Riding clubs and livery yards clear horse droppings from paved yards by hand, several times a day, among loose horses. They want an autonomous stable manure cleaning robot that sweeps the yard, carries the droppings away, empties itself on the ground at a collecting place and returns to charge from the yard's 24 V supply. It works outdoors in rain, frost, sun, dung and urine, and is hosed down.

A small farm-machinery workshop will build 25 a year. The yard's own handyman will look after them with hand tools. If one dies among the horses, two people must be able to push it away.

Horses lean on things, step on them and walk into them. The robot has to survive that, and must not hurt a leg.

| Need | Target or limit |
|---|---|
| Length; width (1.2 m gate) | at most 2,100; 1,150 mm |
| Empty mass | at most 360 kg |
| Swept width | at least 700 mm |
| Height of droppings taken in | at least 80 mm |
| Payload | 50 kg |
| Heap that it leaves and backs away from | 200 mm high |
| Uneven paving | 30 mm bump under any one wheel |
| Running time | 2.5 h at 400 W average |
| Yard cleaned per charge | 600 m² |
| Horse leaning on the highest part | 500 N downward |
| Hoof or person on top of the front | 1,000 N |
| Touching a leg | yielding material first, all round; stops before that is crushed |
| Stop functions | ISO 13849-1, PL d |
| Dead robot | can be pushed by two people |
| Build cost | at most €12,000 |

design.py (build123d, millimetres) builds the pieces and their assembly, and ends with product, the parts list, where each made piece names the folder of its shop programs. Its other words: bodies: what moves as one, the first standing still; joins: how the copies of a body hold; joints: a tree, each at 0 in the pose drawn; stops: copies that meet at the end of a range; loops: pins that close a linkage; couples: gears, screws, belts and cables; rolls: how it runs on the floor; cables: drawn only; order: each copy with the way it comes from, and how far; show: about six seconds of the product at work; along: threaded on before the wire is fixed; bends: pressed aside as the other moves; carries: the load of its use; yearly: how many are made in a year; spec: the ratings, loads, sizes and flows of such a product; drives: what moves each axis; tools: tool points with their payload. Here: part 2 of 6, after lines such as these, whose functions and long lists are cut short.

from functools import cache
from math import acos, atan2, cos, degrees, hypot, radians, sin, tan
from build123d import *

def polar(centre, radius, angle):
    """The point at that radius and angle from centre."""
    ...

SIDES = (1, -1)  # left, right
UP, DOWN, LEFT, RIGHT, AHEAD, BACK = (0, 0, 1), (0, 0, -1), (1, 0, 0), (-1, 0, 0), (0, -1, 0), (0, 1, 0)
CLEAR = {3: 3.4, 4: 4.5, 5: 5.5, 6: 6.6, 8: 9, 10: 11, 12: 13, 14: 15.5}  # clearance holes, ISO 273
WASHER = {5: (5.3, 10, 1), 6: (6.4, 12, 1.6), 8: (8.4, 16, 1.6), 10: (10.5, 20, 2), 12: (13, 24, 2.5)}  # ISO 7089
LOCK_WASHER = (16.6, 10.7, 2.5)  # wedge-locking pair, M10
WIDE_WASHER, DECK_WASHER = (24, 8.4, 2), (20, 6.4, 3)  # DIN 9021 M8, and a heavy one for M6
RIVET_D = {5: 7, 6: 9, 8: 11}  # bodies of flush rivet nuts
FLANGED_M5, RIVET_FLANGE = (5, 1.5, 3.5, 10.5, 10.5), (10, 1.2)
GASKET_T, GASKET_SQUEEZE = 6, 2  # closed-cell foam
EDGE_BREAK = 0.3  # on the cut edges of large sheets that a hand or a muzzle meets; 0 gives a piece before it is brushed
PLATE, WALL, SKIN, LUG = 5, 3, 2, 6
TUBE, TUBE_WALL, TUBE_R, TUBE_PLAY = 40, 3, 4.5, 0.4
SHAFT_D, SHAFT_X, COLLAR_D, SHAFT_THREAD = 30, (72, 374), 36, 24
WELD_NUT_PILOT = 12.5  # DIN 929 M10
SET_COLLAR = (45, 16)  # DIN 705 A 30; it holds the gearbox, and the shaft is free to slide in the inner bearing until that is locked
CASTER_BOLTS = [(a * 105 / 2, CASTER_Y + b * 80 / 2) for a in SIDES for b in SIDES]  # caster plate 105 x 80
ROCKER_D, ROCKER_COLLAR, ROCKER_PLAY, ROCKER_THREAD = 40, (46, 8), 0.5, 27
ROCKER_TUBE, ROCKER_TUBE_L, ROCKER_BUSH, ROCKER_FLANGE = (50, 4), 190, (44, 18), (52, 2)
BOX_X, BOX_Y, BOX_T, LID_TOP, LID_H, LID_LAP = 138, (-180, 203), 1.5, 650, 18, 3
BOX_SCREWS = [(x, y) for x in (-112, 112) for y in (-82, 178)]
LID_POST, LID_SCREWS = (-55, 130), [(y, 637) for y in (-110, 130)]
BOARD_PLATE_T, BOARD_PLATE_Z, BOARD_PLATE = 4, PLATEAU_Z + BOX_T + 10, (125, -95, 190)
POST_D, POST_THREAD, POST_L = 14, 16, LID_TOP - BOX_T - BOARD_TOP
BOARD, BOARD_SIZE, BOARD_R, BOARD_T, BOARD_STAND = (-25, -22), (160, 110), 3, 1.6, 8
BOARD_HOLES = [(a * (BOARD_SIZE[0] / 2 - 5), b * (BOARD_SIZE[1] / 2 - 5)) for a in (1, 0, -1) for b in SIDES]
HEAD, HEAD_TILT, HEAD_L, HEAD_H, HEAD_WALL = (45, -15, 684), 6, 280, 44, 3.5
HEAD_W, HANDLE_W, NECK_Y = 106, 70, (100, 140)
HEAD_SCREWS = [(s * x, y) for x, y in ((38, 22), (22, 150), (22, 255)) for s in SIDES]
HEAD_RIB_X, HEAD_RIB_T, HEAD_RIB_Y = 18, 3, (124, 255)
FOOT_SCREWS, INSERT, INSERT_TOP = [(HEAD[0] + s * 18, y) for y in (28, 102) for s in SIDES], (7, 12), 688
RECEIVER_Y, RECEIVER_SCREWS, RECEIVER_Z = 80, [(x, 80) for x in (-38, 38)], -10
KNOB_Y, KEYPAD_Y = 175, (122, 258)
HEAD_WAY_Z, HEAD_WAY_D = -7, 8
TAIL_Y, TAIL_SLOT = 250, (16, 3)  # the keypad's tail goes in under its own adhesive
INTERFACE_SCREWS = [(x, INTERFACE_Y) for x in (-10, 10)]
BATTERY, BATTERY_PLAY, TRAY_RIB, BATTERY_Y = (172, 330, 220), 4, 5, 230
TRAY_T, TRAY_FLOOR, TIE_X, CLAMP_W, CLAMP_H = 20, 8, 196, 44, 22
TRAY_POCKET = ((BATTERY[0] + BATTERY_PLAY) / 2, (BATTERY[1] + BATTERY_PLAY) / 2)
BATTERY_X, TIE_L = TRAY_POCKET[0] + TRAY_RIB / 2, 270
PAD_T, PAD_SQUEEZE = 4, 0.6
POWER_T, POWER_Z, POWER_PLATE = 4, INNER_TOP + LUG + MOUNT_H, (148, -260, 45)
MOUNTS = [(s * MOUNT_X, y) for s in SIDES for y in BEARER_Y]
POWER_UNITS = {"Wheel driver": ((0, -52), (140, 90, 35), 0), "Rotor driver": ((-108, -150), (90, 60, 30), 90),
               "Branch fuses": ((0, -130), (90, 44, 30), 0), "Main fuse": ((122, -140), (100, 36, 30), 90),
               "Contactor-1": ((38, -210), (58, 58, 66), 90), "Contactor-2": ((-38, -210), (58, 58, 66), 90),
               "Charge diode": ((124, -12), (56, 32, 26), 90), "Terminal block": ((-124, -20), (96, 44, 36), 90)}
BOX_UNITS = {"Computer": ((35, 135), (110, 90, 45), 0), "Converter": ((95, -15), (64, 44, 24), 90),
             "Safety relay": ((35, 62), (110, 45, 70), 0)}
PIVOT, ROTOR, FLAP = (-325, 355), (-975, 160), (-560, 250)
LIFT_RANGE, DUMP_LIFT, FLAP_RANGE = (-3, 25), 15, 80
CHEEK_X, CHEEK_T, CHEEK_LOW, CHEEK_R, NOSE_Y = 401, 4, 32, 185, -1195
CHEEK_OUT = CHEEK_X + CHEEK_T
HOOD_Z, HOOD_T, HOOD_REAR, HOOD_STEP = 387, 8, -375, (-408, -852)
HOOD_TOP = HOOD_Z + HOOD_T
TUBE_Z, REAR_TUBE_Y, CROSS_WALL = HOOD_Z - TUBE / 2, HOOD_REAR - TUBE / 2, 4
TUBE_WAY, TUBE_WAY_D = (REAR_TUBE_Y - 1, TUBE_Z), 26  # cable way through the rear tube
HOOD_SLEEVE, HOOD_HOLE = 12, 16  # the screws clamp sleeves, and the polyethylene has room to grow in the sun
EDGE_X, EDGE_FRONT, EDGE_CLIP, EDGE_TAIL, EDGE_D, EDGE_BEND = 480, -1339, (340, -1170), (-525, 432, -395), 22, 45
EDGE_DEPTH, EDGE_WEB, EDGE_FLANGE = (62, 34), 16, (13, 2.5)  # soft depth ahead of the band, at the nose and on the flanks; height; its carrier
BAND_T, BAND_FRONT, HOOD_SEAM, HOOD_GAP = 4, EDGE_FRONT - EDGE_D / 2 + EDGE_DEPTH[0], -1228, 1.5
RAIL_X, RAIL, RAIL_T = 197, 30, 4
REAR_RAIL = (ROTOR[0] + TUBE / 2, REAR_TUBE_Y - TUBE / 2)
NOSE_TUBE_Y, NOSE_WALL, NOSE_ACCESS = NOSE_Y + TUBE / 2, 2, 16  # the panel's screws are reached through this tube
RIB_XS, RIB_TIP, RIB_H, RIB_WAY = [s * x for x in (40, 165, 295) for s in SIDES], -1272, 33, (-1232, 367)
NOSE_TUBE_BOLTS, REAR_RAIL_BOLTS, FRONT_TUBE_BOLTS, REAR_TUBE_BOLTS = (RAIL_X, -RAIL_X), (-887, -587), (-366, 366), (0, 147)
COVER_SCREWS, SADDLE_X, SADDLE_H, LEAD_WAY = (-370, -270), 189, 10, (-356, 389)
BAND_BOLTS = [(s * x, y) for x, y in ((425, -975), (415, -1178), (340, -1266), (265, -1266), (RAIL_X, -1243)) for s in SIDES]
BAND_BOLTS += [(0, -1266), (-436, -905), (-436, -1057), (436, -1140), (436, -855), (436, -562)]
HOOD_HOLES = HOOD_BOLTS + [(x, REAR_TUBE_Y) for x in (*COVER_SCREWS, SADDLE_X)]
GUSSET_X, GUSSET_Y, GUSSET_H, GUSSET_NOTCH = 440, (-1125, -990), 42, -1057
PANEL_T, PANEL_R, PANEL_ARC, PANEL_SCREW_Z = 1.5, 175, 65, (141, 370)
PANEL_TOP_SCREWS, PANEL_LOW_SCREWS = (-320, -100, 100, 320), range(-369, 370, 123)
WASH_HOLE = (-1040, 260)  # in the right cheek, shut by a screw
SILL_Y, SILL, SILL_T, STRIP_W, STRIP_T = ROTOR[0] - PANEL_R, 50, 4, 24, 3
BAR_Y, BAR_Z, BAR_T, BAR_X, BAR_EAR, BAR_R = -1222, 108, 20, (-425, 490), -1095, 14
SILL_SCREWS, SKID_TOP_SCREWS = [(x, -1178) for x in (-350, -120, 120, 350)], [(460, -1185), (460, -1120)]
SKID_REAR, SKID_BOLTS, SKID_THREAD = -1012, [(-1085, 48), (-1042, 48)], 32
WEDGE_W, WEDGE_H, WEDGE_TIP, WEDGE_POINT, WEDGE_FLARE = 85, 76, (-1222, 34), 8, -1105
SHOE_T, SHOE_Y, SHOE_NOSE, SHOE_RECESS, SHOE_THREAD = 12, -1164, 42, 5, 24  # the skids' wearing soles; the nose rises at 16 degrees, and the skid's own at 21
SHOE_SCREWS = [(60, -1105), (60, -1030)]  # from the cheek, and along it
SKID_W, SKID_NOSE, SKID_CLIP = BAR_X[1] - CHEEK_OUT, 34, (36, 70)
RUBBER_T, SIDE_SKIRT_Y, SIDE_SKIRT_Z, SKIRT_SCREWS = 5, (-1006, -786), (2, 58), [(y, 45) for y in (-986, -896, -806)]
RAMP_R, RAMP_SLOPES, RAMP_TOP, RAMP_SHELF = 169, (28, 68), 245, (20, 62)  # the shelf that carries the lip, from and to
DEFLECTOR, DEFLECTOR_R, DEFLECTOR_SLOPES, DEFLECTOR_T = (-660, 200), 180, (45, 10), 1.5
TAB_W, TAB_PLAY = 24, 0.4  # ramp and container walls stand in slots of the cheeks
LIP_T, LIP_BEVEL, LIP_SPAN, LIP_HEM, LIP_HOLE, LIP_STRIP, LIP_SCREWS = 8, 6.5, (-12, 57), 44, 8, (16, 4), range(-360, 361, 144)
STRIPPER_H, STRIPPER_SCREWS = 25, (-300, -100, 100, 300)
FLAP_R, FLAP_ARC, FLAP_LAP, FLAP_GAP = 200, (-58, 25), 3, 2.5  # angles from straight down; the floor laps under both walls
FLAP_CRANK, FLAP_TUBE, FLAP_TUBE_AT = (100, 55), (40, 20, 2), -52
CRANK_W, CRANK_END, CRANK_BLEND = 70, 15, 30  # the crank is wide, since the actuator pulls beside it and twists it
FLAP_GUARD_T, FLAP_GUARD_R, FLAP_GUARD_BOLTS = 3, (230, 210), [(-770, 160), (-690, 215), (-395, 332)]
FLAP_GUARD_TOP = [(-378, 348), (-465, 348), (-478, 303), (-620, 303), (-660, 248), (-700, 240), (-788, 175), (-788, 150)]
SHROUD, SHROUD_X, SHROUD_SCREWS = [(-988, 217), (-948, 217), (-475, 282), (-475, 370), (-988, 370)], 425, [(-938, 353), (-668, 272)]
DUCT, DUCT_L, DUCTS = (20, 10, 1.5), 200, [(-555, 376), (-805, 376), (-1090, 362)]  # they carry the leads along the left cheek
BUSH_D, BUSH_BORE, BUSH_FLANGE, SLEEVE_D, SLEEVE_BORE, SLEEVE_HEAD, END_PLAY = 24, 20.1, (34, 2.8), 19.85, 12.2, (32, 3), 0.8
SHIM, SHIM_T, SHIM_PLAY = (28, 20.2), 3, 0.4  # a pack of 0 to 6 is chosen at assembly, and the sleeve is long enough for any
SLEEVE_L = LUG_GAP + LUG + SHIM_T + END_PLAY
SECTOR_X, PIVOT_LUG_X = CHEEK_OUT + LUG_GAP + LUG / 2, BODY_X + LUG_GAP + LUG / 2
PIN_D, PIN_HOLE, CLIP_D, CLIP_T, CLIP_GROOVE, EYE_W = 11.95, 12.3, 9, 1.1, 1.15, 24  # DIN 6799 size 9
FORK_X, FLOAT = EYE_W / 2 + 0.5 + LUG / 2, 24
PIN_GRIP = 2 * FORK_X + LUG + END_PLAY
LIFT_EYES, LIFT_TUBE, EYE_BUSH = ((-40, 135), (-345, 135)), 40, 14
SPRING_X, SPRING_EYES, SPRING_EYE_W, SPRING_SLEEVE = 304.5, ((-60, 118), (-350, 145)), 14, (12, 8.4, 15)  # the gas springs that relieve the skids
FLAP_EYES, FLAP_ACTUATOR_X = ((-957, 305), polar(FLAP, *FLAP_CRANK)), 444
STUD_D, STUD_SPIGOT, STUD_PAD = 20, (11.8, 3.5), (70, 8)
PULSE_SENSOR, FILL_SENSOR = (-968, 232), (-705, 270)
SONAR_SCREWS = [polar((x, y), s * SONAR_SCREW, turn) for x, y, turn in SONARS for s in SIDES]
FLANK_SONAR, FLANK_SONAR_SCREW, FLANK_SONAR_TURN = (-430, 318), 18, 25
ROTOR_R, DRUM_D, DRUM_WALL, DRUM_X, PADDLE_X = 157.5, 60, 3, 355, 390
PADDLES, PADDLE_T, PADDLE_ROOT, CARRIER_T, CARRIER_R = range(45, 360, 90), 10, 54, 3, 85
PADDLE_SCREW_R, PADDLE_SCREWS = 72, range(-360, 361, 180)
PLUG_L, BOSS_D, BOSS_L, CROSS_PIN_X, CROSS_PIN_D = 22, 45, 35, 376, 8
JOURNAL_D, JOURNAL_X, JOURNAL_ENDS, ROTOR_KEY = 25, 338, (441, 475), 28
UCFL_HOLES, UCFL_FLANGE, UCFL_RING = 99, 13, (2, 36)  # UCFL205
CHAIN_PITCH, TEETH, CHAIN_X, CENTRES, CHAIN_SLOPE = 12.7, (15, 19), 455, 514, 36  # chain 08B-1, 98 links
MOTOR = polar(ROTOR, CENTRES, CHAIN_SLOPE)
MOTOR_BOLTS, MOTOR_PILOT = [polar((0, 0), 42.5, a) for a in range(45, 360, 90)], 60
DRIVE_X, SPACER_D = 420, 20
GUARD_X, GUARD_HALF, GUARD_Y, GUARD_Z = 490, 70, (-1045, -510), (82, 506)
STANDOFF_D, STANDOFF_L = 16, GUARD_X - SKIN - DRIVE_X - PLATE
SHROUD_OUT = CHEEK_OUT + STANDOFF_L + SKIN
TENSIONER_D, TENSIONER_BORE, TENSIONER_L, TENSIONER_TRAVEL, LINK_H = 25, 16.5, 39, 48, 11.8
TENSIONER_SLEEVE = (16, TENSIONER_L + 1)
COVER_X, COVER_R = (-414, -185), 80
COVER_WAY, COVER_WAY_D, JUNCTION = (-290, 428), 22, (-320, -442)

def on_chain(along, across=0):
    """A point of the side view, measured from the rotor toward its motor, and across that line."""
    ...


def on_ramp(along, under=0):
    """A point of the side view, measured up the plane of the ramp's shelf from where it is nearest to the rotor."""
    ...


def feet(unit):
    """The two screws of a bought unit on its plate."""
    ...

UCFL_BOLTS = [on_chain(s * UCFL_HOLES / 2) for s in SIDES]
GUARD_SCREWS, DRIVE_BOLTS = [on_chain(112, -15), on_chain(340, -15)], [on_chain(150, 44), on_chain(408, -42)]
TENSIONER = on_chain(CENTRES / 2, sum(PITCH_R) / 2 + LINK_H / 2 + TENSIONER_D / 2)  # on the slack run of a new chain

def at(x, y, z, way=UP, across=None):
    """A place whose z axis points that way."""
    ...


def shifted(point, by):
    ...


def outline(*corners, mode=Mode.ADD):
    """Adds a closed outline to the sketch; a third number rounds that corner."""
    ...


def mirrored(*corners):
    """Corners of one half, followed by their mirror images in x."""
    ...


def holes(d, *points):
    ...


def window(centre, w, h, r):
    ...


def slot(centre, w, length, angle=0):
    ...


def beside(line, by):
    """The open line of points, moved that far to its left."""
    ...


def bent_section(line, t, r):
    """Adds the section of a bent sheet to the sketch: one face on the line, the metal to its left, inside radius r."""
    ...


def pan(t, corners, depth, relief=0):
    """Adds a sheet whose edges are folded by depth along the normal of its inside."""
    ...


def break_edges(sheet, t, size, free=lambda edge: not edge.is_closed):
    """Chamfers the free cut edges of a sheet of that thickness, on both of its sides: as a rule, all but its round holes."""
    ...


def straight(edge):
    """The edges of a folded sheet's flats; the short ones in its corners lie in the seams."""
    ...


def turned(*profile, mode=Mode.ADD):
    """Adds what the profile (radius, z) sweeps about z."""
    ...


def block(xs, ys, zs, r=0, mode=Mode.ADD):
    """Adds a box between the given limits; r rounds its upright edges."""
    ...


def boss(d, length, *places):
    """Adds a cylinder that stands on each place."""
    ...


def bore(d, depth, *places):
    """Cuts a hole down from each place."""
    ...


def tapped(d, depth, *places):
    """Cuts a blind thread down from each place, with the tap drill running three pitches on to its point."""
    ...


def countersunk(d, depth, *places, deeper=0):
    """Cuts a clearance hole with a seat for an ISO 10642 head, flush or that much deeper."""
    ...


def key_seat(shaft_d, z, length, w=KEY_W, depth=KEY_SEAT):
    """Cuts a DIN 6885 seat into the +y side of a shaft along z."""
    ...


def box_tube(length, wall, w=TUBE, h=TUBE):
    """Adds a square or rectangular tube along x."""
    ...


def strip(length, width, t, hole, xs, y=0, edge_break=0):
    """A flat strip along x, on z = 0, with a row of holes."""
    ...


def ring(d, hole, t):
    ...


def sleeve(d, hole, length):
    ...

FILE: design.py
def make_lid_gasket():
    w, length = 2 * BOX_X + 2, BOX_Y[1] - BOX_Y[0] + 2
    with BuildPart() as p:
        with BuildSketch():
            RectangleRounded(w, length, 3)
            window((0, 0), w - 20, length - 20, 5)
        extrude(amount=GASKET_T)
    return p.part


def make_lid_post():
    r = POST_D / 2
    with BuildPart() as p:
        turned((0, 0), (r - 0.5, 0), (r, 0.5), (r, POST_L - 0.5), (r - 0.5, POST_L), (0, POST_L))
        tapped(8, POST_THREAD, at(0, 0, POST_L), at(0, 0, 0, DOWN))
    return p.part


def make_board_plate():
    x, front, rear = BOARD_PLATE
    with BuildPart() as p:
        with BuildSketch():
            outline(*mirrored((x, front, 5), (x, rear, 5)))
            holes(CLEAR[6], *BOX_SCREWS)
            holes(CLEAR[8], LID_POST)
            holes(3, *[shifted(BOARD, h) for h in BOARD_HOLES])
            holes(4, *[q for unit in BOX_UNITS.values() for q in feet(unit)])
        extrude(amount=BOARD_PLATE_T)
    return p.part


def make_control_board():
    with BuildPart() as p:
        with BuildSketch():
            RectangleRounded(*BOARD_SIZE, BOARD_R)
            holes(3.2, *BOARD_HOLES)
        extrude(amount=BOARD_T)
    return p.part


def head_shell(side):
    """Adds the head's upper (1) or lower (-1) shell, open toward z = 0."""
    for inset, mode in ((0, Mode.ADD), (HEAD_WALL, Mode.SUBTRACT)):
        with BuildPart() as form:
            with BuildSketch():
                wide, slim = HEAD_W / 2 - inset, HANDLE_W / 2 - inset
                outline(*mirrored((wide, inset, 22 - inset), (wide, NECK_Y[0], 40 - inset), (slim, NECK_Y[1], 40 + inset), (slim, HEAD_L - inset, 18 - inset)))
            extrude(amount=side * (HEAD_H / 2 - inset))
            fillet(form.faces().sort_by(Axis.Z)[-(side > 0)].edges(), 10 - inset)
        add(form.part, mode=mode)
    for s in SIDES:  # ribs along the handle
        block((s * HEAD_RIB_X - HEAD_RIB_T / 2, s * HEAD_RIB_X + HEAD_RIB_T / 2), HEAD_RIB_Y, sorted((0, side * (HEAD_H / 2 - HEAD_WALL / 2))))


def make_head_top():
    with BuildPart() as p:
        head_shell(1)
        boss(9, HEAD_H / 2 - 2, *[at(*q, 0) for q in HEAD_SCREWS])
        bore(2.8, 14, *[at(*q, 0, DOWN) for q in HEAD_SCREWS])
        bore(12.4, HEAD_WALL, at(0, KNOB_Y, HEAD_H / 2))
        with BuildSketch(Plane.XY.offset(HEAD_H / 2)):
            with Locations((0, TAIL_Y)):
                SlotOverall(*TAIL_SLOT)
        extrude(amount=-HEAD_WALL, mode=Mode.SUBTRACT)
    return p.part


HEAD_PLACE = Pos(*HEAD) * Rot(HEAD_TILT, 0, 0)


def make_head_base():
    """Four screws come up through lid and mount, into inserts that bear on the floors of its upright bosses."""
    floor, inserts = HEAD_WALL - HEAD_H / 2, [HEAD_PLACE.inverse() * at(*q, INSERT_TOP) for q in FOOT_SCREWS]
    with BuildPart() as p:
        head_shell(-1)
        boss(11, HEAD_H / 2 - 2, *[at(*q, 0, DOWN) for q in HEAD_SCREWS])
        boss(8, RECEIVER_Z - floor, *[at(*q, floor) for q in RECEIVER_SCREWS + INTERFACE_SCREWS])
        boss(18, HEAD_H, *[q * Rot(180, 0, 0) for q in inserts])
        split(bisect_by=Plane.XY.offset(-HEAD_H / 2), keep=Keep.TOP)
        bore(INSERT[0], INSERT[1] + HEAD_H / 2, *[q * Pos(0, 0, HEAD_H / 2) for q in inserts])
        bore(6.2, HEAD_H, *inserts)
        bore(3.9, HEAD_H / 2, *[at(*q, 0) for q in HEAD_SCREWS])
        bore(7.4, HEAD_H / 2, *[at(*q, -4) for q in HEAD_SCREWS])
        bore(2.3, RECEIVER_Z - floor, *[at(*q, RECEIVER_Z) for q in RECEIVER_SCREWS + INTERFACE_SCREWS])
        bore(HEAD_WAY_D, 2 * HEAD_WALL, at(0, HEAD_L, HEAD_WAY_Z, BACK))
    return p.part


def make_head_mount():
    """A wedge under the head, with its origin on the lid."""
    seat = Pos(-HEAD[0], 0, -LID_TOP) * HEAD_PLACE * Pos(0, 0, -HEAD_H / 2)
    with BuildPart() as p:
        block((-34, 34), (16, 116), (0, 40), 18)
        split(bisect_by=Plane(seat), keep=Keep.BOTTOM)
        bore(CLEAR[6], 40, *[at(x - HEAD[0], y, 0, DOWN) for x, y in FOOT_SCREWS])
    return p.part


# Batteries and power plate


def make_battery_tray():
    x, y = TIE_X + 16, TRAY_POCKET[1] + 8.5
    with BuildPart() as p:
        with BuildSketch():
            outline(*mirrored((x, -y, 8), (x, y - 39, 8), (x - 39, y, 8)))
        extrude(amount=TRAY_T)
        for s in SIDES:
            block((s * BATTERY_X - TRAY_POCKET[0], s * BATTERY_X + TRAY_POCKET[0]), (-TRAY_POCKET[1], TRAY_POCKET[1]), (TRAY_FLOOR, TRAY_T), 8, Mode.SUBTRACT)
        bore(CLEAR[8], TRAY_T, *[at(s * TIE_X, 0, TRAY_T) for s in SIDES])
        bore(20, TRAY_T, *[at(u, v - BATTERY_Y, TRAY_T) for u, v in CASTER_BOLTS if v - BATTERY_Y < y])
    return p.part


def make_battery_clamp():
    with BuildPart() as p:
        with BuildSketch(Plane.YZ):
            bent_section([(-CLAMP_W / 2, CLAMP_H), (-CLAMP_W / 2, 0), (CLAMP_W / 2, 0), (CLAMP_W / 2, CLAMP_H)], SKIN, SKIN)
        extrude(amount=TIE_X + 16, both=True)
        bore(CLEAR[8], SKIN, *[at(s * TIE_X, 0, SKIN) for s in SIDES])
    return p.part


def make_clamp_pad():
    """Lets the clamp bear on both batteries, whose heights differ."""
    return strip(2 * (TIE_X + 16), CLAMP_W - 4 * SKIN, PAD_T, CLEAR[8], (-TIE_X, TIE_X))


def make_power_plate():
    x, front, rear = POWER_PLATE
    with BuildPart() as p:
        with BuildSketch():
            outline(*mirrored((x, front, 8), (x, rear, 8)))
            holes(CLEAR[6], *MOUNTS)
            holes(4, *[q for unit in POWER_UNITS.values() for q in feet(unit)])
            window((0, 24), 110, 26, 12)  # cable way
        extrude(amount=POWER_T)
    return p.part


# Pickup housing: one TIG weldment of stainless steel


def wall_lines():
    """One face of the ramp, the container's front and its rear wall, each with the metal to its left."""
    knee, steep, y = on_ramp(RAMP_SHELF[1]), RAMP_SLOPES[1], REAR_TUBE_Y - TUBE / 2
    rise = (RAMP_TOP - knee[1]) / sin(radians(steep))
    front, rear = [polar(FLAP, FLAP_R - FLAP_GAP, a - 90) for a in (FLAP_ARC[0] + FLAP_LAP, FLAP_ARC[1] - FLAP_LAP)]
    return ([polar(knee, rise, steep), knee, on_ramp(RAMP_SHELF[0])], [polar(polar(knee, rise - 8, steep), WALL, steep - 90), front],
            [rear, (y, TUBE_Z - TUBE), (y, HOOD_Z - RAIL - 1)])


def tabs(line):
    """Middle and slope of the two tabs at each end of a wall."""
    a, b = beside(line[:2], WALL / 2)
    return [((a[0] + (b[0] - a[0]) * k, a[1] + (b[1] - a[1]) * k), degrees(atan2(b[1] - a[1], b[0] - a[0]))) for k in (0.3, 0.7)]


def tabbed(line):
    """A wall between the cheeks; its shoulders set the housing's width."""
    with BuildPart() as p:
        with BuildSketch(Plane.YZ):
            bent_section(line, WALL, 4)
        extrude(amount=CHEEK_X, both=True)
        with BuildSketch(Plane.YZ):
            for centre, slope in tabs(line):
                with Locations(centre):
                    Rectangle(TAB_W, WALL, rotation=slope)
        extrude(amount=CHEEK_OUT, both=True)
    return p.part


def cheek(side, edge_break):
    radius, bar_top = FLAP_R - FLAP_GAP, BAR_Z + BAR_T + 1
    notch, heel = [polar(FLAP, r, FLAP_ARC[0] - 91) for r in (radius, FLAP_R + FLAP_TUBE[1] + 12)]  # round the flap's front edge and its tube
    tail, brow = polar(FLAP, radius, degrees(acos((HOOD_REAR - FLAP[0]) / radius))), polar(ROTOR, CHEEK_R, 180 - PANEL_ARC + 5)
    with BuildPart() as p:
        with BuildSketch(Plane.YZ):
            with BuildLine():
                ThreePointArc(notch, polar(FLAP, radius, -45), tail)
                Polyline(tail, (HOOD_REAR, HOOD_Z), (NOSE_Y, HOOD_Z), (NOSE_Y, HOOD_Z - TUBE - CHEEK_T), brow)
                ThreePointArc(brow, polar(ROTOR, CHEEK_R, 150), polar(ROTOR, CHEEK_R, 180))
                Polyline(polar(ROTOR, CHEEK_R, 180), (ROTOR[0] - CHEEK_R, bar_top), (SILL_Y, bar_top), (SILL_Y, BAR_Z - 20),
                         (WEDGE_FLARE, CHEEK_LOW), (heel[0], CHEEK_LOW), heel, notch)
            make_face()
            holes(JOURNAL_D + 4, ROTOR)
            holes(CLEAR[14], *UCFL_BOLTS)
            holes(SLEEVE_BORE, FLAP)
            holes(CLEAR[8], *SKID_BOLTS, *FLAP_GUARD_BOLTS)
            holes(CLEAR[6], *SKIRT_SCREWS)
            holes(TUBE_WAY_D, TUBE_WAY)
            for centre, slope in [tab for line in wall_lines() for tab in tabs(line)]:
                with Locations(centre):
                    Rectangle(TAB_W + TAB_PLAY, WALL + TAB_PLAY, rotation=slope, mode=Mode.SUBTRACT)
            if side > 0:
                holes(PIN_HOLE - 0.2, FLAP_EYES[0])
                holes(12, PULSE_SENSOR)
                holes(18, FILL_SENSOR)
                holes(CLEAR[8], *SHROUD_SCREWS)
            else:
                holes(CLEAR[8], *GUARD_SCREWS, *DRIVE_BOLTS)
                holes(CLEAR[6], WASH_HOLE)
        extrude(amount=CHEEK_T / 2, both=True)
        break_edges(p.part, CHEEK_T, edge_break)
    return p.part


def make_left_cheek(edge_break=EDGE_BREAK):
    return cheek(1, edge_break)


def make_right_cheek(edge_break=EDGE_BREAK):
    return cheek(-1, edge_break)


def make_rear_tube():
    with BuildPart() as p:
        box_tube(2 * CHEEK_X, CROSS_WALL)
        bore(RIVET_D[8], CROSS_WALL, *[at(x, 0, TUBE / 2) for x in (*REAR_TUBE_BOLTS, *COVER_SCREWS, SADDLE_X)])
    return p.part


def make_front_tube():
    with BuildPart() as p:
        box_tube(2 * CHEEK_X, CROSS_WALL)
        bore(RIVET_D[8], CROSS_WALL, *[at(x, 0, TUBE / 2) for x in FRONT_TUBE_BOLTS])
        bore(RIVET_D[6], CROSS_WALL, *[at(x, -TUBE / 2, PANEL_SCREW_Z[1] - TUBE_Z, AHEAD) for x in PANEL_TOP_SCREWS])
        bore(RIVET_D[6], CROSS_WALL, *[at(x, 0, -TUBE / 2, DOWN) for x in STRIPPER_SCREWS])
    return p.part


def make_nose_tube():
    """With its ribs it carries a hoof or a person on the nose to the cheeks."""
    with BuildPart() as p:
        box_tube(2 * CHEEK_X, NOSE_WALL)
        bore(RIVET_D[8], NOSE_WALL, *[at(x, 0, TUBE / 2) for x in NOSE_TUBE_BOLTS])
        bore(NOSE_ACCESS, TUBE, *[at(x, -TUBE / 2, PANEL_SCREW_Z[1] - TUBE_Z, AHEAD) for x in PANEL_TOP_SCREWS])
    return p.part


def make_nose_rib():
    """The sonars' lead passes through it."""
    top = HOOD_Z - BAND_T
    with BuildPart() as p:
        with BuildSketch(Plane.YZ):
            outline((NOSE_Y, top), (RIB_TIP, top), (RIB_TIP, top - 8, 4), (RIB_WAY[0] - 8, top - RIB_H + 3, 20), (NOSE_Y, top - RIB_H))
            holes(9, RIB_WAY)
        extrude(amount=BAND_T / 2, both=True)
    return p.part


def make_lead_duct():
    with BuildPart() as p:
        box_tube(DUCT_L, DUCT[2], *DUCT[:2])
    return p.part


RAIL_GAUGE = 18  # from the angle's heel to its bolts
RAIL_HEELS = [s * RAIL_X + RAIL_GAUGE for s in SIDES]


def make_rear_rail():
    """An angle along y with its heel on the axis."""
    with BuildPart() as p:
        with BuildSketch(Plane.XZ.offset(-REAR_RAIL[0])):
            outline((0, 0), (RAIL, 0), (RAIL, RAIL_T), (RAIL_T, RAIL_T), (RAIL_T, RAIL), (0, RAIL))
        extrude(amount=REAR_RAIL[0] - REAR_RAIL[1])
        bore(RIVET_D[8], RAIL_T, *[at(RAIL_GAUGE, y, RAIL_T) for y in REAR_RAIL_BOLTS])
    return p.part


def make_sill():
    """An angle along x with its heel on the axis; +y points to the front."""
    with BuildPart() as p:
        with BuildSketch(Plane.YZ):
            outline((0, 0), (SILL, 0), (SILL, SILL_T), (SILL_T, SILL_T), (SILL_T, SILL), (0, SILL))
        extrude(amount=CHEEK_X, both=True)
        bore(RIVET_D[6], SILL_T, *[at(x, SILL_Y + SILL_T - y, SILL_T) for x, y in SILL_SCREWS])
        bore(RIVET_D[6], SILL_T, *[at(x, SILL_T, PANEL_SCREW_Z[0] - BAR_Z + SILL_T, BACK) for x in PANEL_LOW_SCREWS])
    return p.part


# The middle of the contact edge's bead, from the right end round the nose to the left tail
EDGE_LINE = [(-EDGE_X, HOOD_STEP[1]), (-EDGE_X, EDGE_CLIP[1]), (-EDGE_CLIP[0], EDGE_FRONT), (EDGE_CLIP[0], EDGE_FRONT),
             (EDGE_X, EDGE_CLIP[1]), (EDGE_X, EDGE_TAIL[0]), EDGE_TAIL[1:]]


def band_line(inset=0):
    """The edge band's outer edge, moved inward; it lies further back from the bead at the nose than on the flanks."""
    line, front = beside(EDGE_LINE, EDGE_DEPTH[1] - EDGE_D / 2 + inset), BAND_FRONT + inset
    (x0, y0), (x1, y1) = line[3:5]
    line[2:4] = mirrored((-x0 - (x1 - x0) * (front - y0) / (y1 - y0), front))
    return line


def bends_in(line, r):
    return [line[0], *[(*q, r) for q in line[1:-1]], line[-1]]


def rounded_band(inset=0):
    return bends_in(band_line(inset), EDGE_BEND - EDGE_DEPTH[1] + EDGE_D / 2 - inset)


def edge_screws():
    """The screws in the flanges of the front, the left and the right contact edge."""
    line = band_line(EDGE_FLANGE[0] / 2)
    (x0, y0), (x1, y1) = line[3:5]
    front = [(x, y0) for x in (-300, -160, 160, 300)] + [(s * (x0 + x1) / 2, (y0 + y1) / 2) for s in SIDES]
    return front, [(x1, y) for y in (-1090, -910, -760, -590)], [(-x1, y) for y in (-1090, -880)]


EDGE_SCREWS = [q for screws in edge_screws() for q in screws]


def make_edge_band(edge_break=EDGE_BREAK):
    """Carries the hood's edge and the contact edge."""
    with BuildPart() as p:
        with BuildSketch():
            outline(*rounded_band(), (CHEEK_OUT, band_line()[-1][1]), *mirrored((CHEEK_OUT, NOSE_Y)), (-CHEEK_OUT, HOOD_STEP[1]))
            holes(4, *EDGE_SCREWS)
            holes(RIVET_D[8], *BAND_BOLTS)
            holes(3, *SONAR_SCREWS)
        extrude(amount=BAND_T)
        break_edges(p.part, BAND_T, edge_break)
    return p.part


def make_gusset():
    with BuildPart() as p:
        with BuildSketch(Plane.YZ):
            outline((GUSSET_Y[0], 0), (GUSSET_Y[0], -GUSSET_H, 4), (GUSSET_Y[0] + 25, -GUSSET_H, 10), (GUSSET_Y[1], -16), (GUSSET_Y[1], 0))
            window((GUSSET_NOTCH, 0), 20, 26, 6)  # passes a rivet nut
        extrude(amount=BAND_T / 2, both=True)
    return p.part


def on_shelf(x, under=0):
    """A place on the line of the lip's screws, that far under the ramp's shelf, facing the ground."""
    return at(x, *on_ramp(LIP_HEM, under), (0, *polar((0, 0), 1, RAMP_SLOPES[0] - 90)), RIGHT)


def make_ramp(edge_break=EDGE_BREAK):
    """Its steep face throws the dung up to the deflector. It begins 17 above the ground, behind the lip's heel."""
    with BuildPart() as p:
        add(tabbed(wall_lines()[0]))
        bore(CLEAR[5], WALL, *[on_shelf(x, WALL) for x in LIP_SCREWS])
        break_edges(p.part, WALL, edge_break)
    return p.part


def make_deflector():
    """Turns the thrown dung rearward, so that it flies to the far half of the container; a flange shuts the room above it."""
    (steep, flat), t, top = DEFLECTOR_SLOPES, DEFLECTOR_T, HOOD_Z - RAIL_T - 1
    half = radians(steep - flat) / 2
    knee, leg = polar(DEFLECTOR, DEFLECTOR_R / cos(half), 90 + (steep + flat) / 2), DEFLECTOR_R * tan(half)
    fold = polar(knee, leg + 12, steep + 180)
    line = [(fold[0], top), fold, knee, polar(knee, leg + 5, flat)]
    outer = beside(line, t)
    with BuildPart() as p:
        with BuildSketch(Plane.YZ):
            outline(line[0], (*line[1], 2 * t), (*line[2], DEFLECTOR_R), line[3], outer[3], (*outer[2], DEFLECTOR_R + t), (*outer[1], t), outer[0])
        extrude(amount=CHEEK_X, both=True)
        for heel in RAIL_HEELS:  # slots for the rails' upright legs
            with BuildSketch(Plane.YZ.offset(heel + 0.5)):
                outline(DEFLECTOR, polar(DEFLECTOR, DEFLECTOR_R + RAIL, 90 + flat / 2), polar(DEFLECTOR, DEFLECTOR_R + RAIL, 90 + steep / 2), polar(DEFLECTOR, DEFLECTOR_R + 2 * t, 90 + steep))
                with Locations((fold[0], HOOD_Z)):
                    Rectangle(4 * t, 2 * (RAIL + 1))
            extrude(amount=-RAIL_T - 1, mode=Mode.SUBTRACT)
    return p.part


def make_container_front():
    return tabbed(wall_lines()[1])


def make_container_wall():
    """It stands at 75 degrees, and at 60 while the container is emptied; its lower edge scrapes the flap."""
    return tabbed(wall_lines()[2])


def make_pivot_lug():
    """It lies outside the side plate; its leg reaches down round the open flap to a gas spring, whose eye lies close against it."""
    (y, z), (eye_y, eye_z), low = PIVOT, SPRING_EYES[1], TUBE_Z - TUBE / 2
    with BuildPart() as p:
        with BuildSketch(Plane.YZ):
            outline((HOOD_REAR - 36, low), (HOOD_REAR - 36, low - 22), (y - 24, low - 32, 15), (y - 24, FLAP[1] - 10, 60), (eye_y - 19, eye_z - 15, 13), (eye_y + 12, eye_z - 15, 13),
                    (y + 26, FLAP[1] - 10, 60), (y + 26, z + 24, 24), (HOOD_REAR, z + 24), (HOOD_REAR, low))
            holes(BUSH_D, PIVOT)
            holes(CLEAR[8], SPRING_EYES[1])
        extrude(amount=LUG / 2, both=True)
    return p.part


def make_lift_lever():
    """Its slot lets the pickup float: at work the rod stands 10 back from the slot's front end, so that the skids can sink 35; they rise freely, since the rod only pushes."""
    (y, z), low = LIFT_EYES[1], TUBE_Z - TUBE / 2
    with BuildPart() as p:
        with BuildSketch(Plane.YZ):
            outline((HOOD_REAR - 36, low), (HOOD_REAR - 36, low - 25), (y - 1, low - 29, 15), (y - 20, z - 19, 16), (y + FLOAT + 19, z - 19, 16),
                    (PIVOT[0] + 43, low + 29, 30), (HOOD_REAR, low + 35), (HOOD_REAR, low))
            slot((y + FLOAT / 2, z), PIN_HOLE, FLOAT)
        extrude(amount=LUG / 2, both=True)
    return p.part

def stud(shoulder):
    """A weld-on pin for an actuator's eye, with a DIN 6799 groove; its foot is z = 0."""
    r, (spigot, deep), groove = PIN_D / 2, STUD_SPIGOT, shoulder + EYE_W + END_PLAY
    end = groove + CLIP_GROOVE
    with BuildPart() as p:
        turned((0, -deep), (spigot / 2 - 0.5, -deep), (spigot / 2, 0.5 - deep), (spigot / 2, 0), (STUD_D / 2, 0), (STUD_D / 2, shoulder), (r, shoulder),
               (r, groove), (CLIP_D / 2, groove), (CLIP_D / 2, end), (r, end), (r, end + 2), (r - 1, end + 3), (0, end + 3))
    return p.part


CHEEK_STUD, FLAP_STUD = FLAP_ACTUATOR_X - EYE_W / 2 - CHEEK_OUT - STUD_PAD[1], FLAP_ACTUATOR_X - EYE_W / 2 - SECTOR_X - LUG / 2


def make_stud_pad():
    """Spreads the flap actuator's push into the cheek."""
    return ring(STUD_PAD[0], PIN_HOLE - 0.2, STUD_PAD[1])


def make_cheek_stud():
    return stud(CHEEK_STUD)


def make_flap_stud():
    return stud(FLAP_STUD)


def make_clevis_pin():
    r, end = PIN_D / 2, PIN_GRIP + CLIP_GROOVE
    with BuildPart() as p:
        turned((0, -3), (8.5, -3), (9, -2.5), (9, 0), (r, 0), (r, PIN_GRIP), (CLIP_D / 2, PIN_GRIP), (CLIP_D / 2, end), (r, end), (r, end + 2), (r - 1, end + 3), (0, end + 3))
    return p.part


def make_pivot_sleeve():
    """Clamped by an M12 bolt; the lift and the flap both turn on it."""
    r, hole, (head, high) = SLEEVE_D / 2, SLEEVE_BORE / 2, SLEEVE_HEAD
    with BuildPart() as p:
        turned((hole, 0), (r - 0.5, 0), (r, 0.5), (r, SLEEVE_L), (head / 2, SLEEVE_L), (head / 2, SLEEVE_L + high - 0.5), (head / 2 - 0.5, SLEEVE_L + high), (hole, SLEEVE_L + high))
    return p.part


def make_pivot_bush():
    """Pressed in; its flange lies toward the plate that carries the sleeve, so that it cannot work out."""
    r, hole, (flange, high) = BUSH_D / 2 + 0.04, BUSH_BORE / 2, BUSH_FLANGE
    with BuildPart() as p:
        turned((hole, -high), (flange / 2, -high), (flange / 2, 0), (r, 0), (r, LUG - 0.5), (r - 0.5, LUG), (hole + 0.3, LUG), (hole, LUG - 0.3))
    return p.part


# Emptying flap: the container's floor, a segment that swings rearward under the container wall
FLAP_TUBE_R = FLAP_R + SKIN + FLAP_TUBE[1] / 2
FLAP_TUBE_CENTRE = polar((0, 0), FLAP_TUBE_R, FLAP_TUBE_AT - 90)


def make_flap_shell(edge_break=EDGE_BREAK):
    with BuildPart() as p:
        with BuildSketch(Plane.YZ):
            with BuildLine():
                arcs = [CenterArc((0, 0), r, FLAP_ARC[0] - 90, FLAP_ARC[1] - FLAP_ARC[0]) for r in (FLAP_R, FLAP_R + SKIN)]
                for end in (0, 1):
                    Line(arcs[0] @ end, arcs[1] @ end)
            make_face()
        extrude(amount=SECTOR_X - LUG / 2, both=True)
        break_edges(p.part, SKIN, edge_break)
    return p.part


def make_flap_tube():
    """Carries the drive across to the right sector: 45 Nm twist it by 0.8 degrees."""
    with BuildPart() as p:
        box_tube(2 * SECTOR_X - LUG, FLAP_TUBE[2], *FLAP_TUBE[:2])
    return p.part


def sector(crank):
    first, last, centre = FLAP_ARC[0] - 90, FLAP_ARC[1] - 90, (0, 0)
    with BuildPart() as p:
        with BuildSketch(Plane.YZ):
            with BuildLine():
                rim = CenterArc(centre, FLAP_R + SKIN + 2, first, last - first)
                hub = CenterArc(centre, 26, last + 85, 190 - last + first)
                Line(rim @ 1, hub @ 0)
                Line(hub @ 1, rim @ 0)
            make_face()
            with Locations(FLAP_TUBE_CENTRE):
                RectangleRounded(FLAP_TUBE[0] + 8, FLAP_TUBE[1] + 8, 6, rotation=FLAP_TUBE_AT)
            if crank:
                with Locations(polar(centre, (FLAP_CRANK[0] - CRANK_BLEND) / 2, FLAP_CRANK[1])):
                    RectangleRounded(FLAP_CRANK[0] + CRANK_BLEND + 2 * CRANK_END, CRANK_W, CRANK_END, rotation=FLAP_CRANK[1])
                fillet(vertices().filter_by(lambda v: hypot(v.X, v.Y) < CRANK_W), CRANK_BLEND)
                holes(PIN_HOLE - 0.2, polar(centre, *FLAP_CRANK))
            outline(*[(*polar(centre, r, a), 12) for r, a in ((70, first + 18), (160, first + 14), (178, (first + last) / 2), (176, last - 9), (70, last - 14))], mode=Mode.SUBTRACT)
            holes(BUSH_D, centre)
            holes(LUG, FLAP_TUBE_CENTRE)  # vents the tube
        extrude(amount=LUG / 2, both=True)
    return p.part


def make_flap_sector():
    return sector(False)


def make_crank_sector(edge_break=EDGE_BREAK):
    """Its edges are broken except round the tube's end, where it is welded."""
    with BuildPart() as p:
        add(sector(True))
        break_edges(p.part, LUG, edge_break, lambda edge: not edge.is_closed and (edge @ 0.5 - Vector(0, *FLAP_TUBE_CENTRE)).length > FLAP_TUBE[0])
    return p.part


def make_flap_guard(edge_break=EDGE_BREAK):
    """Covers all that a sector and the flap's edges sweep, on either side; the crank's stud passes over it."""
    (low, rear), front, step, back = FLAP_GUARD_R, FLAP_ARC[0] - 94, FLAP_TUBE_AT + FLAP_RANGE - 82, FLAP_ARC[1] + FLAP_RANGE - 83
    with BuildPart() as p:
        with BuildSketch(Plane.YZ):
            with BuildLine():
                under, behind = CenterArc(FLAP, low, front, step - front), CenterArc(FLAP, rear, step + 10, back - step - 10)
                Line(under @ 1, behind @ 0)
                FilletPolyline(behind @ 1, *FLAP_GUARD_TOP, under @ 0, radius=10)
            make_face()
            holes(SLEEVE_HEAD[0] + 4, FLAP)
            holes(CLEAR[8], *FLAP_GUARD_BOLTS)
            holes(3, *[shifted(FLANK_SONAR, (0, s * FLANK_SONAR_SCREW)) for s in SIDES])
        extrude(amount=FLAP_GUARD_T / 2, both=True)
        break_edges(p.part, FLAP_GUARD_T, edge_break)
    return p.part


def make_crank_shroud(edge_break=EDGE_BREAK):
    """Covers the flap's crank and actuator, and the sensors on the left cheek; its outside lies on x = 0."""
    with BuildPart() as p:
        pan(SKIN, [(0, *c) for c in SHROUD], Vector(SHROUD_X - SHROUD_OUT, 0, 0), SKIN / 2)
        bore(CLEAR[8], SKIN, *[at(0, *q, LEFT) for q in SHROUD_SCREWS])
        break_edges(p.part, SKIN, edge_break, straight)
    return p.part


# Rotor


def make_rotor_tube():
    with BuildPart() as p:
        with BuildSketch(Plane.YZ):
            Circle(DRUM_D / 2)
            holes(DRUM_D - 2 * DRUM_WALL, (0, 0))
        extrude(amount=DRUM_X, both=True)
    return p.part


def cross_hole(z):
    bore(CROSS_PIN_D, DRUM_D, at(DRUM_D / 2, 0, z, LEFT))


def make_rotor_hub():
    r, plug, rim = JOURNAL_D / 2 + 0.01, DRUM_D / 2 - DRUM_WALL - 0.2, DRUM_D / 2 - 0.5
    with BuildPart() as p:
        turned((r, -PLUG_L), (plug - 1, -PLUG_L), (plug, 1 - PLUG_L), (plug, 0), (rim, 0), (rim, 5), (BOSS_D / 2, 5), (BOSS_D / 2, BOSS_L - 1),
               (BOSS_D / 2 - 1, BOSS_L), (r + 1, BOSS_L), (r, BOSS_L - 1))
        cross_hole(CROSS_PIN_X - DRUM_X)
    return p.part


def journal(end):
    """Adds a journal along z, 25 h7 for the UCFL205 unit, with the robot's middle at z = 0."""
    r = JOURNAL_D / 2 - 0.01
    turned((0, JOURNAL_X), (r - 1, JOURNAL_X), (r, JOURNAL_X + 1), (r, end - 1), (r - 1, end), (0, end))
    cross_hole(CROSS_PIN_X)


def make_idle_journal():
    with BuildPart() as p:
        journal(JOURNAL_ENDS[0])
    return p.part


ROTOR_KEY_X = JOURNAL_ENDS[1] - ROTOR_KEY / 2 - 4


def make_drive_journal():
    with BuildPart() as p:
        journal(JOURNAL_ENDS[1])
        key_seat(JOURNAL_D, ROTOR_KEY_X, ROTOR_KEY)
    return p.part


CARRIER_MID, PADDLE_MID = (DRUM_D / 2 + CARRIER_R) / 2, (PADDLE_ROOT + ROTOR_R) / 2


def make_paddle_carrier():
    return strip(2 * PADDLE_X, CARRIER_R - DRUM_D / 2, CARRIER_T, CLEAR[6], PADDLE_SCREWS, PADDLE_SCREW_R - CARRIER_MID)


def make_paddle():
    """Its outer 72 are free to bend round a stone; its slots set it in and out."""
    with BuildPart() as p:
        with BuildSketch():
            RectangleRounded(2 * PADDLE_X, ROTOR_R - PADDLE_ROOT, 3)
            for x in PADDLE_SCREWS:
                slot((x, PADDLE_SCREW_R - PADDLE_MID), CLEAR[6] + 1.4, 8, 90)
        extrude(amount=PADDLE_T)
    return p.part


def make_paddle_strip(edge_break=EDGE_BREAK):
    return strip(2 * PADDLE_X - 20, STRIP_W, STRIP_T, CLEAR[6], PADDLE_SCREWS, edge_break=edge_break)


LIP_FRONT, LIP_REAR = [along - LIP_HEM for along in LIP_SPAN]
LIP_SECTION = [(LIP_FRONT, LIP_T), (LIP_FRONT, LIP_BEVEL), (LIP_FRONT + LIP_BEVEL, 0), (LIP_REAR, 0), (LIP_REAR, LIP_T)]


def make_lip():
    """A stiff blade on the ramp's shelf, with its screws on the x axis and its edge toward -y, 11 above the ground. Its bevel slopes at 17 degrees
    to a heel 8 above the ground, and lifts the floating pickup over a paver's edge; its wide holes let it grow in the sun."""
    with BuildPart() as p:
        with BuildSketch(Plane.YZ):
            outline(*LIP_SECTION)
        extrude(amount=CHEEK_X - 3, both=True)
        bore(LIP_HOLE, LIP_T, *[at(x, 0, LIP_T) for x in LIP_SCREWS])
    return p.part


def make_lip_strip(edge_break=EDGE_BREAK):
    return strip(2 * CHEEK_X - 20, *LIP_STRIP, 5, LIP_SCREWS, edge_break=edge_break)


def make_stripper():
    with BuildPart() as p:
        Box(2 * CHEEK_X - 12, TUBE, STRIPPER_H, align=(Align.CENTER, Align.CENTER, Align.MAX))
        countersunk(6, STRIPPER_H, *[at(x, 0, 0) for x in STRIPPER_SCREWS])
    return p.part


# Hood, front panel, skids and crossbar


def hood(front):
    """The hood's plate behind the seam, or its nose ahead of it."""
    with BuildPart() as p:
        with BuildSketch():
            edge = rounded_band(HOOD_GAP)
            outline((*edge[0], 4), *edge[1:-1], (edge[-1][0] - 9, HOOD_REAR, 6), (HOOD_STEP[0], HOOD_REAR, 6), (*HOOD_STEP, 8))
            split(bisect_by=Plane.XZ.offset(front * HOOD_GAP - HOOD_SEAM), keep=Keep.TOP if front else Keep.BOTTOM)
            holes(HOOD_HOLE, *[q for q in HOOD_HOLES if (q[1] < HOOD_SEAM) == front])
        extrude(amount=HOOD_T)
    return p.part


def make_hood():
    return hood(False)


def make_hood_nose():
    return hood(True)


def make_front_panel():
    """Rolled round the rotor, with a flange to the front tube."""
    centre, foot, flange_y, top = ROTOR, BAR_Z + BAR_T + 1, ROTOR[0] - TUBE / 2, HOOD_Z - 6
    knee = (SILL_Y, centre[1] + PANEL_R * tan(radians(PANEL_ARC / 2)))
    line = [(SILL_Y, foot), knee, (flange_y, knee[1] + (flange_y - SILL_Y) * tan(radians(90 - PANEL_ARC))), (flange_y, top)]
    outer = beside(line, PANEL_T)
    with BuildPart() as p:
        with BuildSketch(Plane.YZ):
            outline(line[0], (*line[1], PANEL_R), (*line[2], 2 * PANEL_T), line[3], outer[3], (*outer[2], PANEL_T), (*outer[1], PANEL_R + PANEL_T), outer[0])
        extrude(amount=CHEEK_X - 1, both=True)
        bore(CLEAR[6], PANEL_T, *[at(x, flange_y, PANEL_SCREW_Z[1], BACK) for x in PANEL_TOP_SCREWS], *[at(x, SILL_Y, PANEL_SCREW_Z[0], BACK) for x in PANEL_LOW_SCREWS])
    return p.part


def make_panel_strip(edge_break=EDGE_BREAK):
    return strip(2 * CHEEK_X - 4, STRIP_W, STRIP_T, CLEAR[6], PANEL_LOW_SCREWS, edge_break=edge_break)


def make_crossbar():
    with BuildPart() as p:
        with BuildSketch():
            outline((BAR_X[0], BAR_Y, 6), (BAR_X[1], BAR_Y, BAR_R), (BAR_X[1], BAR_EAR, BAR_R), (CHEEK_OUT + 8, BAR_EAR, 6), (CHEEK_OUT + 8, SILL_Y, 7), (BAR_X[0], SILL_Y, 6))
        extrude(amount=BAR_T)
        countersunk(6, BAR_T, *[at(*q, BAR_T) for q in SILL_SCREWS + SKID_TOP_SCREWS])
    return p.part


# Side view and plan of each skid and shoe; x = 0 is the face on the cheek, z = 0 the ground
LEFT_SKID_SIDE = [(BAR_Y, SKID_NOSE), (SHOE_Y, SHOE_T), (SKID_REAR, SHOE_T), (SKID_REAR, WEDGE_H), (BAR_EAR, BAR_Z), (BAR_Y, BAR_Z)]
LEFT_SKID_PLAN = [(0, BAR_Y + SKID_CLIP[1]), (SKID_CLIP[0], BAR_Y), (SKID_W, BAR_Y), (SKID_W, SKID_REAR), (0, SKID_REAR)]
RIGHT_SKID_SIDE = [WEDGE_TIP, (SHOE_Y, SHOE_T), (SKID_REAR, SHOE_T), (SKID_REAR, WEDGE_H), (WEDGE_FLARE - 10, WEDGE_H), (WEDGE_TIP[0], WEDGE_TIP[1] + WEDGE_POINT)]
RIGHT_SKID_PLAN = [(-WEDGE_W, WEDGE_TIP[0]), (WEDGE_POINT - WEDGE_W, WEDGE_TIP[0]), (0, WEDGE_FLARE), (0, SKID_REAR), (-WEDGE_W, SKID_REAR)]
SHOE_SIDE = [(SHOE_Y, SHOE_T - 0.5), (SHOE_Y + SHOE_NOSE, 0), (SKID_REAR, 0), (SKID_REAR, SHOE_T), (SHOE_Y, SHOE_T)]


def skid(side_view, plan):
    """Adds what the two views have in common."""
    with BuildSketch(Plane.YZ) as side:
        outline(*side_view)
    extrude(side.sketch, amount=SKID_W, both=True)
    with BuildSketch() as top:
        outline(*plan)
    extrude(top.sketch, amount=BAR_Z, mode=Mode.INTERSECT)


def make_left_skid():
    """Its outer corner is rounded with the crossbar's."""
    with BuildPart() as p:
        skid(LEFT_SKID_SIDE, [(*c, BAR_R) if c == (SKID_W, BAR_Y) else c for c in LEFT_SKID_PLAN])
        tapped(8, SKID_THREAD, *[at(0, *q, RIGHT) for q in SKID_BOLTS])
        tapped(6, 24, *[at(x - CHEEK_OUT, y, BAR_Z) for x, y in SKID_TOP_SCREWS])
        tapped(6, SHOE_THREAD, *[at(*q, SHOE_T, DOWN) for q in SHOE_SCREWS])
    return p.part


def make_right_skid():
    """Pointed, to draw dung from along a wall; its sole sweeps up to the point."""
    with BuildPart() as p:
        skid(RIGHT_SKID_SIDE, RIGHT_SKID_PLAN)
        tapped(8, SKID_THREAD, *[at(0, *q, LEFT) for q in SKID_BOLTS])
        tapped(6, SHOE_THREAD, *[at(-x, y, SHOE_T, DOWN) for x, y in SHOE_SCREWS])
    return p.part


def shoe(side, plan):
    """It may wear down to its sunk screws; shims between it and the skid bring the rotor back to height."""
    with BuildPart() as p:
        skid(SHOE_SIDE, plan)
        countersunk(6, SHOE_T, *[at(side * x, y, 0, DOWN) for x, y in SHOE_SCREWS], deeper=SHOE_RECESS)
    return p.part


def make_left_shoe():
    return shoe(1, LEFT_SKID_PLAN)


def make_right_shoe():
    return shoe(-1, RIGHT_SKID_PLAN)


SKIRT_MID = sum(SIDE_SKIRT_Y) / 2, sum(SIDE_SKIRT_Z) / 2


def make_side_skirt():
    return strip(SIDE_SKIRT_Y[1] - SIDE_SKIRT_Y[0], SIDE_SKIRT_Z[1] - SIDE_SKIRT_Z[0], RUBBER_T, CLEAR[6], [y - SKIRT_MID[0] for y, z in SKIRT_SCREWS], SKIRT_SCREWS[0][1] - SKIRT_MID[1])


def make_skirt_strip():
    return strip(SIDE_SKIRT_Y[1] - SIDE_SKIRT_Y[0] - 10, STRIP_W, STRIP_T, CLEAR[6], [y - SKIRT_MID[0] for y, z in SKIRT_SCREWS])


# Chain case and motor cover


def chain_case(inset=0):
    """The corners of the chain guard's side view, anticlockwise seen from the left."""
    (front, rear), (low, high) = (GUARD_Y[0] + inset, GUARD_Y[1] - inset), (GUARD_Z[0] + inset, GUARD_Z[1] - inset)
    (y0, z0), (y1, z1), slope = on_chain(0, inset - GUARD_HALF), on_chain(0, GUARD_HALF - inset), tan(radians(CHAIN_SLOPE))
    return [(front, low), (y0 + (low - z0) / slope, low), (rear, z0 + (rear - y0) * slope), (rear, high), (y1 + (high - z1) / slope, high), (front, z1 + (front - y1) * slope)]


def make_drive_plate(edge_break=EDGE_BREAK):
    with BuildPart() as p:
        with BuildSketch(Plane.YZ):
            outline(*[(*c, 4) for c in chain_case(SKIN + 1)])
            holes(70, ROTOR)
            slot(ROTOR, 34, UCFL_HOLES, CHAIN_SLOPE)
            holes(MOTOR_PILOT + 0.4, MOTOR)
            holes(CLEAR[8], *GUARD_SCREWS, *DRIVE_BOLTS, *[shifted(MOTOR, b) for b in MOTOR_BOLTS])
            slot(polar(TENSIONER, TENSIONER_TRAVEL / 2 - 1, CHAIN_SLOPE - 90), CLEAR[8], TENSIONER_TRAVEL, CHAIN_SLOPE + 90)
        extrude(amount=PLATE / 2, both=True)
        break_edges(p.part, PLATE, edge_break)
    return p.part


def make_chain_guard(edge_break=EDGE_BREAK):
    with BuildPart() as p:
        pan(SKIN, [(0, *c) for c in chain_case()[::-1]], Vector(GUARD_X - DRIVE_X - 2, 0, 0), SKIN / 2)
        bore(CLEAR[8], SKIN, *[at(0, *q, RIGHT) for q in GUARD_SCREWS])
        break_edges(p.part, SKIN, edge_break, straight)
    return p.part


def make_drive_spacer():
    return sleeve(SPACER_D, CLEAR[8], DRIVE_X - CHEEK_OUT)


def make_tensioner():
    """A roller on the chain's slack run; slid along its slot, it takes up 9 mm of wear."""
    return sleeve(TENSIONER_D, TENSIONER_BORE, TENSIONER_L)


def make_tensioner_sleeve():
    """The roller's axle; the bolt clamps it to the drive plate."""
    return sleeve(TENSIONER_SLEEVE[0], CLEAR[8], TENSIONER_SLEEVE[1])


def make_guard_standoff():
    """Hexagon bar; it is the nut of a drive plate bolt, too."""
    with BuildPart() as p:
        with BuildSketch():
            RegularPolygon(STANDOFF_D / 2, 6, major_radius=False)
        extrude(amount=STANDOFF_L)
        tapped(8, 18, at(0, 0, STANDOFF_L), at(0, 0, 0, DOWN))
    return p.part


def make_motor_cover(edge_break=EDGE_BREAK):
    (y, z), outer = MOTOR, COVER_R + SKIN
    with BuildPart() as p:
        with BuildSketch(Plane.YZ.offset(COVER_X[0])):
            with Locations(MOTOR):
                Circle(outer)
                Circle(COVER_R, mode=Mode.SUBTRACT)
                Rectangle(2 * outer, outer, align=(Align.CENTER, Align.MAX), mode=Mode.SUBTRACT)
            outline((y - outer, z), (y - outer, HOOD_TOP), (y - COVER_R, HOOD_TOP), (y - COVER_R, z))
            bent_section([(y + COVER_R, z), (y + COVER_R, HOOD_TOP), (HOOD_REAR - 4, HOOD_TOP)], SKIN, SKIN)
        extrude(amount=COVER_X[1] - COVER_X[0])
        bore(CLEAR[8], SKIN, *[at(x, REAR_TUBE_Y, HOOD_TOP + SKIN) for x in COVER_SCREWS])
        bore(COVER_WAY_D, SKIN, at(COVER_WAY[0], y + outer, COVER_WAY[1], BACK))
        break_edges(p.part, SKIN, edge_break)
    return p.part


# Standard parts


def headed(d, length, *head):
    """Adds a shank below z = 0, under a head of the given profile."""
    turned((0, -length), (d / 2 - 0.6, -length), (d / 2, 0.6 - length), (d / 2, 0), *head, (0, head[-1][1]))


def hexagon(flats, z0, z1, mode=Mode.ADD):
    with BuildSketch(Plane.XY.offset(z0)) as section:
        RegularPolygon(flats / 2, 6, major_radius=False)
    extrude(section.sketch, amount=z1 - z0, mode=mode)


@cache
def hex_bolt(d, length):  # ISO 4017
    flats, high = {6: (10, 4), 8: (13, 5.3), 10: (16, 6.4), 12: (18, 7.5), 14: (21, 8.8)}[d]
    with BuildPart() as p:
        headed(d, length, (d / 2, high))
        hexagon(flats, 0, high)
    return p.part


@cache
def dome_screw(d, length):  # ISO 7380
    head, high, key = {4: (7.6, 2.2, 2.5), 5: (9.5, 2.75, 3), 6: (10.5, 3.3, 4), 8: (14, 4.4, 5)}[d]
    with BuildPart() as p:
        headed(d, length, (head / 2, 0), (head / 2, 0.15 * high), (0.4 * head, 0.7 * high, 0.3 * head), (0.22 * head, high))
        hexagon(key, 0.4 * high, high, Mode.SUBTRACT)
    return p.part


@cache
def cap_screw(d, length):  # ISO 4762
    head, key = {3: (5.5, 2.5), 4: (7, 3), 5: (8.5, 4), 6: (10, 5)}[d]
    with BuildPart() as p:
        headed(d, length, (head / 2, 0), (head / 2, d))
        hexagon(key, d / 2, d, Mode.SUBTRACT)
    return p.part


@cache
def sunk_screw(d, length):  # ISO 10642
    with BuildPart() as p:
        turned((0, -length), (d / 2 - 0.6, -length), (d / 2, 0.6 - length), (d / 2, -0.62 * d), (1.12 * d, 0), (0, 0))
        hexagon(4, -2.6, 0, Mode.SUBTRACT)
    return p.part


@cache
def tapping_screw(d, length):  # ISO 7049
    with BuildPart() as p:
        turned((0, -length), (0.1 * d, -length), (d / 2, 0.8 * d - length), (d / 2, 0), (0.95 * d, 0), (0.95 * d, 0.48 * d), (0.62 * d, 0.83 * d), (0, 0.83 * d))
    return p.part


@cache
def set_screw(length, d=6):  # ISO 4026
    with BuildPart() as p:
        turned((0, -length), (d / 2 - 0.6, -length), (d / 2, 0.6 - length), (d / 2, 0), (0, 0))
        hexagon(d / 2, -0.39 * d, 0, Mode.SUBTRACT)
    return p.part


@cache
def lock_nut(d):  # ISO 7040
    flats, high, over = {4: (7, 3.2, 5), 5: (8, 4.7, 6.2), 6: (10, 5.2, 7), 8: (13, 6.8, 9.2), 10: (16, 8.4, 11.4), 12: (18, 10.8, 14.4), 14: (21, 12.8, 17)}[d]
    with BuildPart() as p:
        hexagon(flats, 0, high)
        boss(0.9 * flats, over, at(0, 0, 0))
        bore(d, over, at(0, 0, over))
    return p.part


def make_weld_nut():  # DIN 929 M10
    with BuildPart() as p:
        hexagon(17, 0, 8)
        boss(WELD_NUT_PILOT, 1.2, at(0, 0, 0, DOWN))
        bore(10, 10, at(0, 0, 8))
    return p.part


def make_set_collar():  # DIN 705 A
    d, w = SET_COLLAR
    with BuildPart() as p:
        add(ring(d, SHAFT_D, w))
        bore(8, d / 2, at(0, d / 2, w / 2, BACK))
    return p.part


def make_rocker_bush():
    """Its flange lies under z = 0."""
    r, hole, (flange, high) = ROCKER_BUSH[0] / 2 + 0.04, ROCKER_D / 2 + 0.05, ROCKER_FLANGE
    with BuildPart() as p:
        turned((hole, -high), (flange / 2, -high), (flange / 2, 0), (r, 0), (r, ROCKER_BUSH[1] - 0.5), (r - 0.5, ROCKER_BUSH[1]), (hole, ROCKER_BUSH[1]))
    return p.part


def make_lock_washer():
    return ring(*LOCK_WASHER)


@cache
def make_wide_washer():
    return ring(*WIDE_WASHER)


@cache
def make_deck_washer():
    return ring(*DECK_WASHER)


@cache
def make_shim_pack():
    return ring(*SHIM, SHIM_T)


@cache
def make_head_insert():
    with BuildPart() as p:
        boss(INSERT[0], INSERT[1], at(0, 0, 0, DOWN))
        bore(6, INSERT[1], at(0, 0, 0))
    return p.part


@cache
def rivet_nut(size):
    """As set, with its bulge behind the sheet; it hangs below z = 0, and the lip of its flush head is left off"""
    d, grip, start, end, length = size
    with BuildPart() as p:
        boss(RIVET_D[d], length, at(0, 0, 0, DOWN))
        boss(RIVET_D[d] + 2.6, start - grip, at(0, 0, -grip, DOWN))
        bore(d, end, at(0, 0, 0))
        bore(d + 0.6, start, at(0, 0, 0))
    return p.part


@cache
def make_box_rivet_nut():
    """Its flange keeps the lid's skirt off the box."""
    with BuildPart() as p:
        add(rivet_nut(FLANGED_M5))
        add(ring(RIVET_FLANGE[0], 5.6, RIVET_FLANGE[1]))
    return p.part


@cache
def panel_nut(d):
    with BuildPart() as p:
        hexagon(d + 5, 0, 4)
        bore(d, 4, at(0, 0, 4))
    return p.part


@cache
def washer(d):
    hole, outside, t = WASHER[d]
    return ring(outside, hole, t)


@cache
def clinch_nut(d):
    shank, body, high = {6: (8.7, 11, 4)}[d]
    with BuildPart() as p:
        turned((d / 2, -0.9), (shank / 2, -0.9), (shank / 2, 0), (body / 2, 0), (body / 2, high), (d / 2, high))
    return p.part


@cache
def key(w, h, length):  # DIN 6885 A; its back lies on y = 0
    with BuildPart() as p:
        with BuildSketch(Plane((0, 0, 0), x_dir=UP, z_dir=BACK)):
            SlotOverall(length, w)
        extrude(amount=h)
    return p.part


def make_e_clip():
    with BuildPart() as p:
        with BuildSketch():
            Circle(9.25)
            holes(CLIP_D, (0, 0))
            outline((-3.8, 0), (-3.8, -10), (3.8, -10), (3.8, 0), mode=Mode.SUBTRACT)
        extrude(amount=CLIP_T)
    return p.part


def make_spring_pin():
    return ring(CROSS_PIN_D, 5, BOSS_D)


def make_tie_rod():
    with BuildPart() as p:
        boss(8, TIE_L, at(0, 0, 0, DOWN))
    return p.part
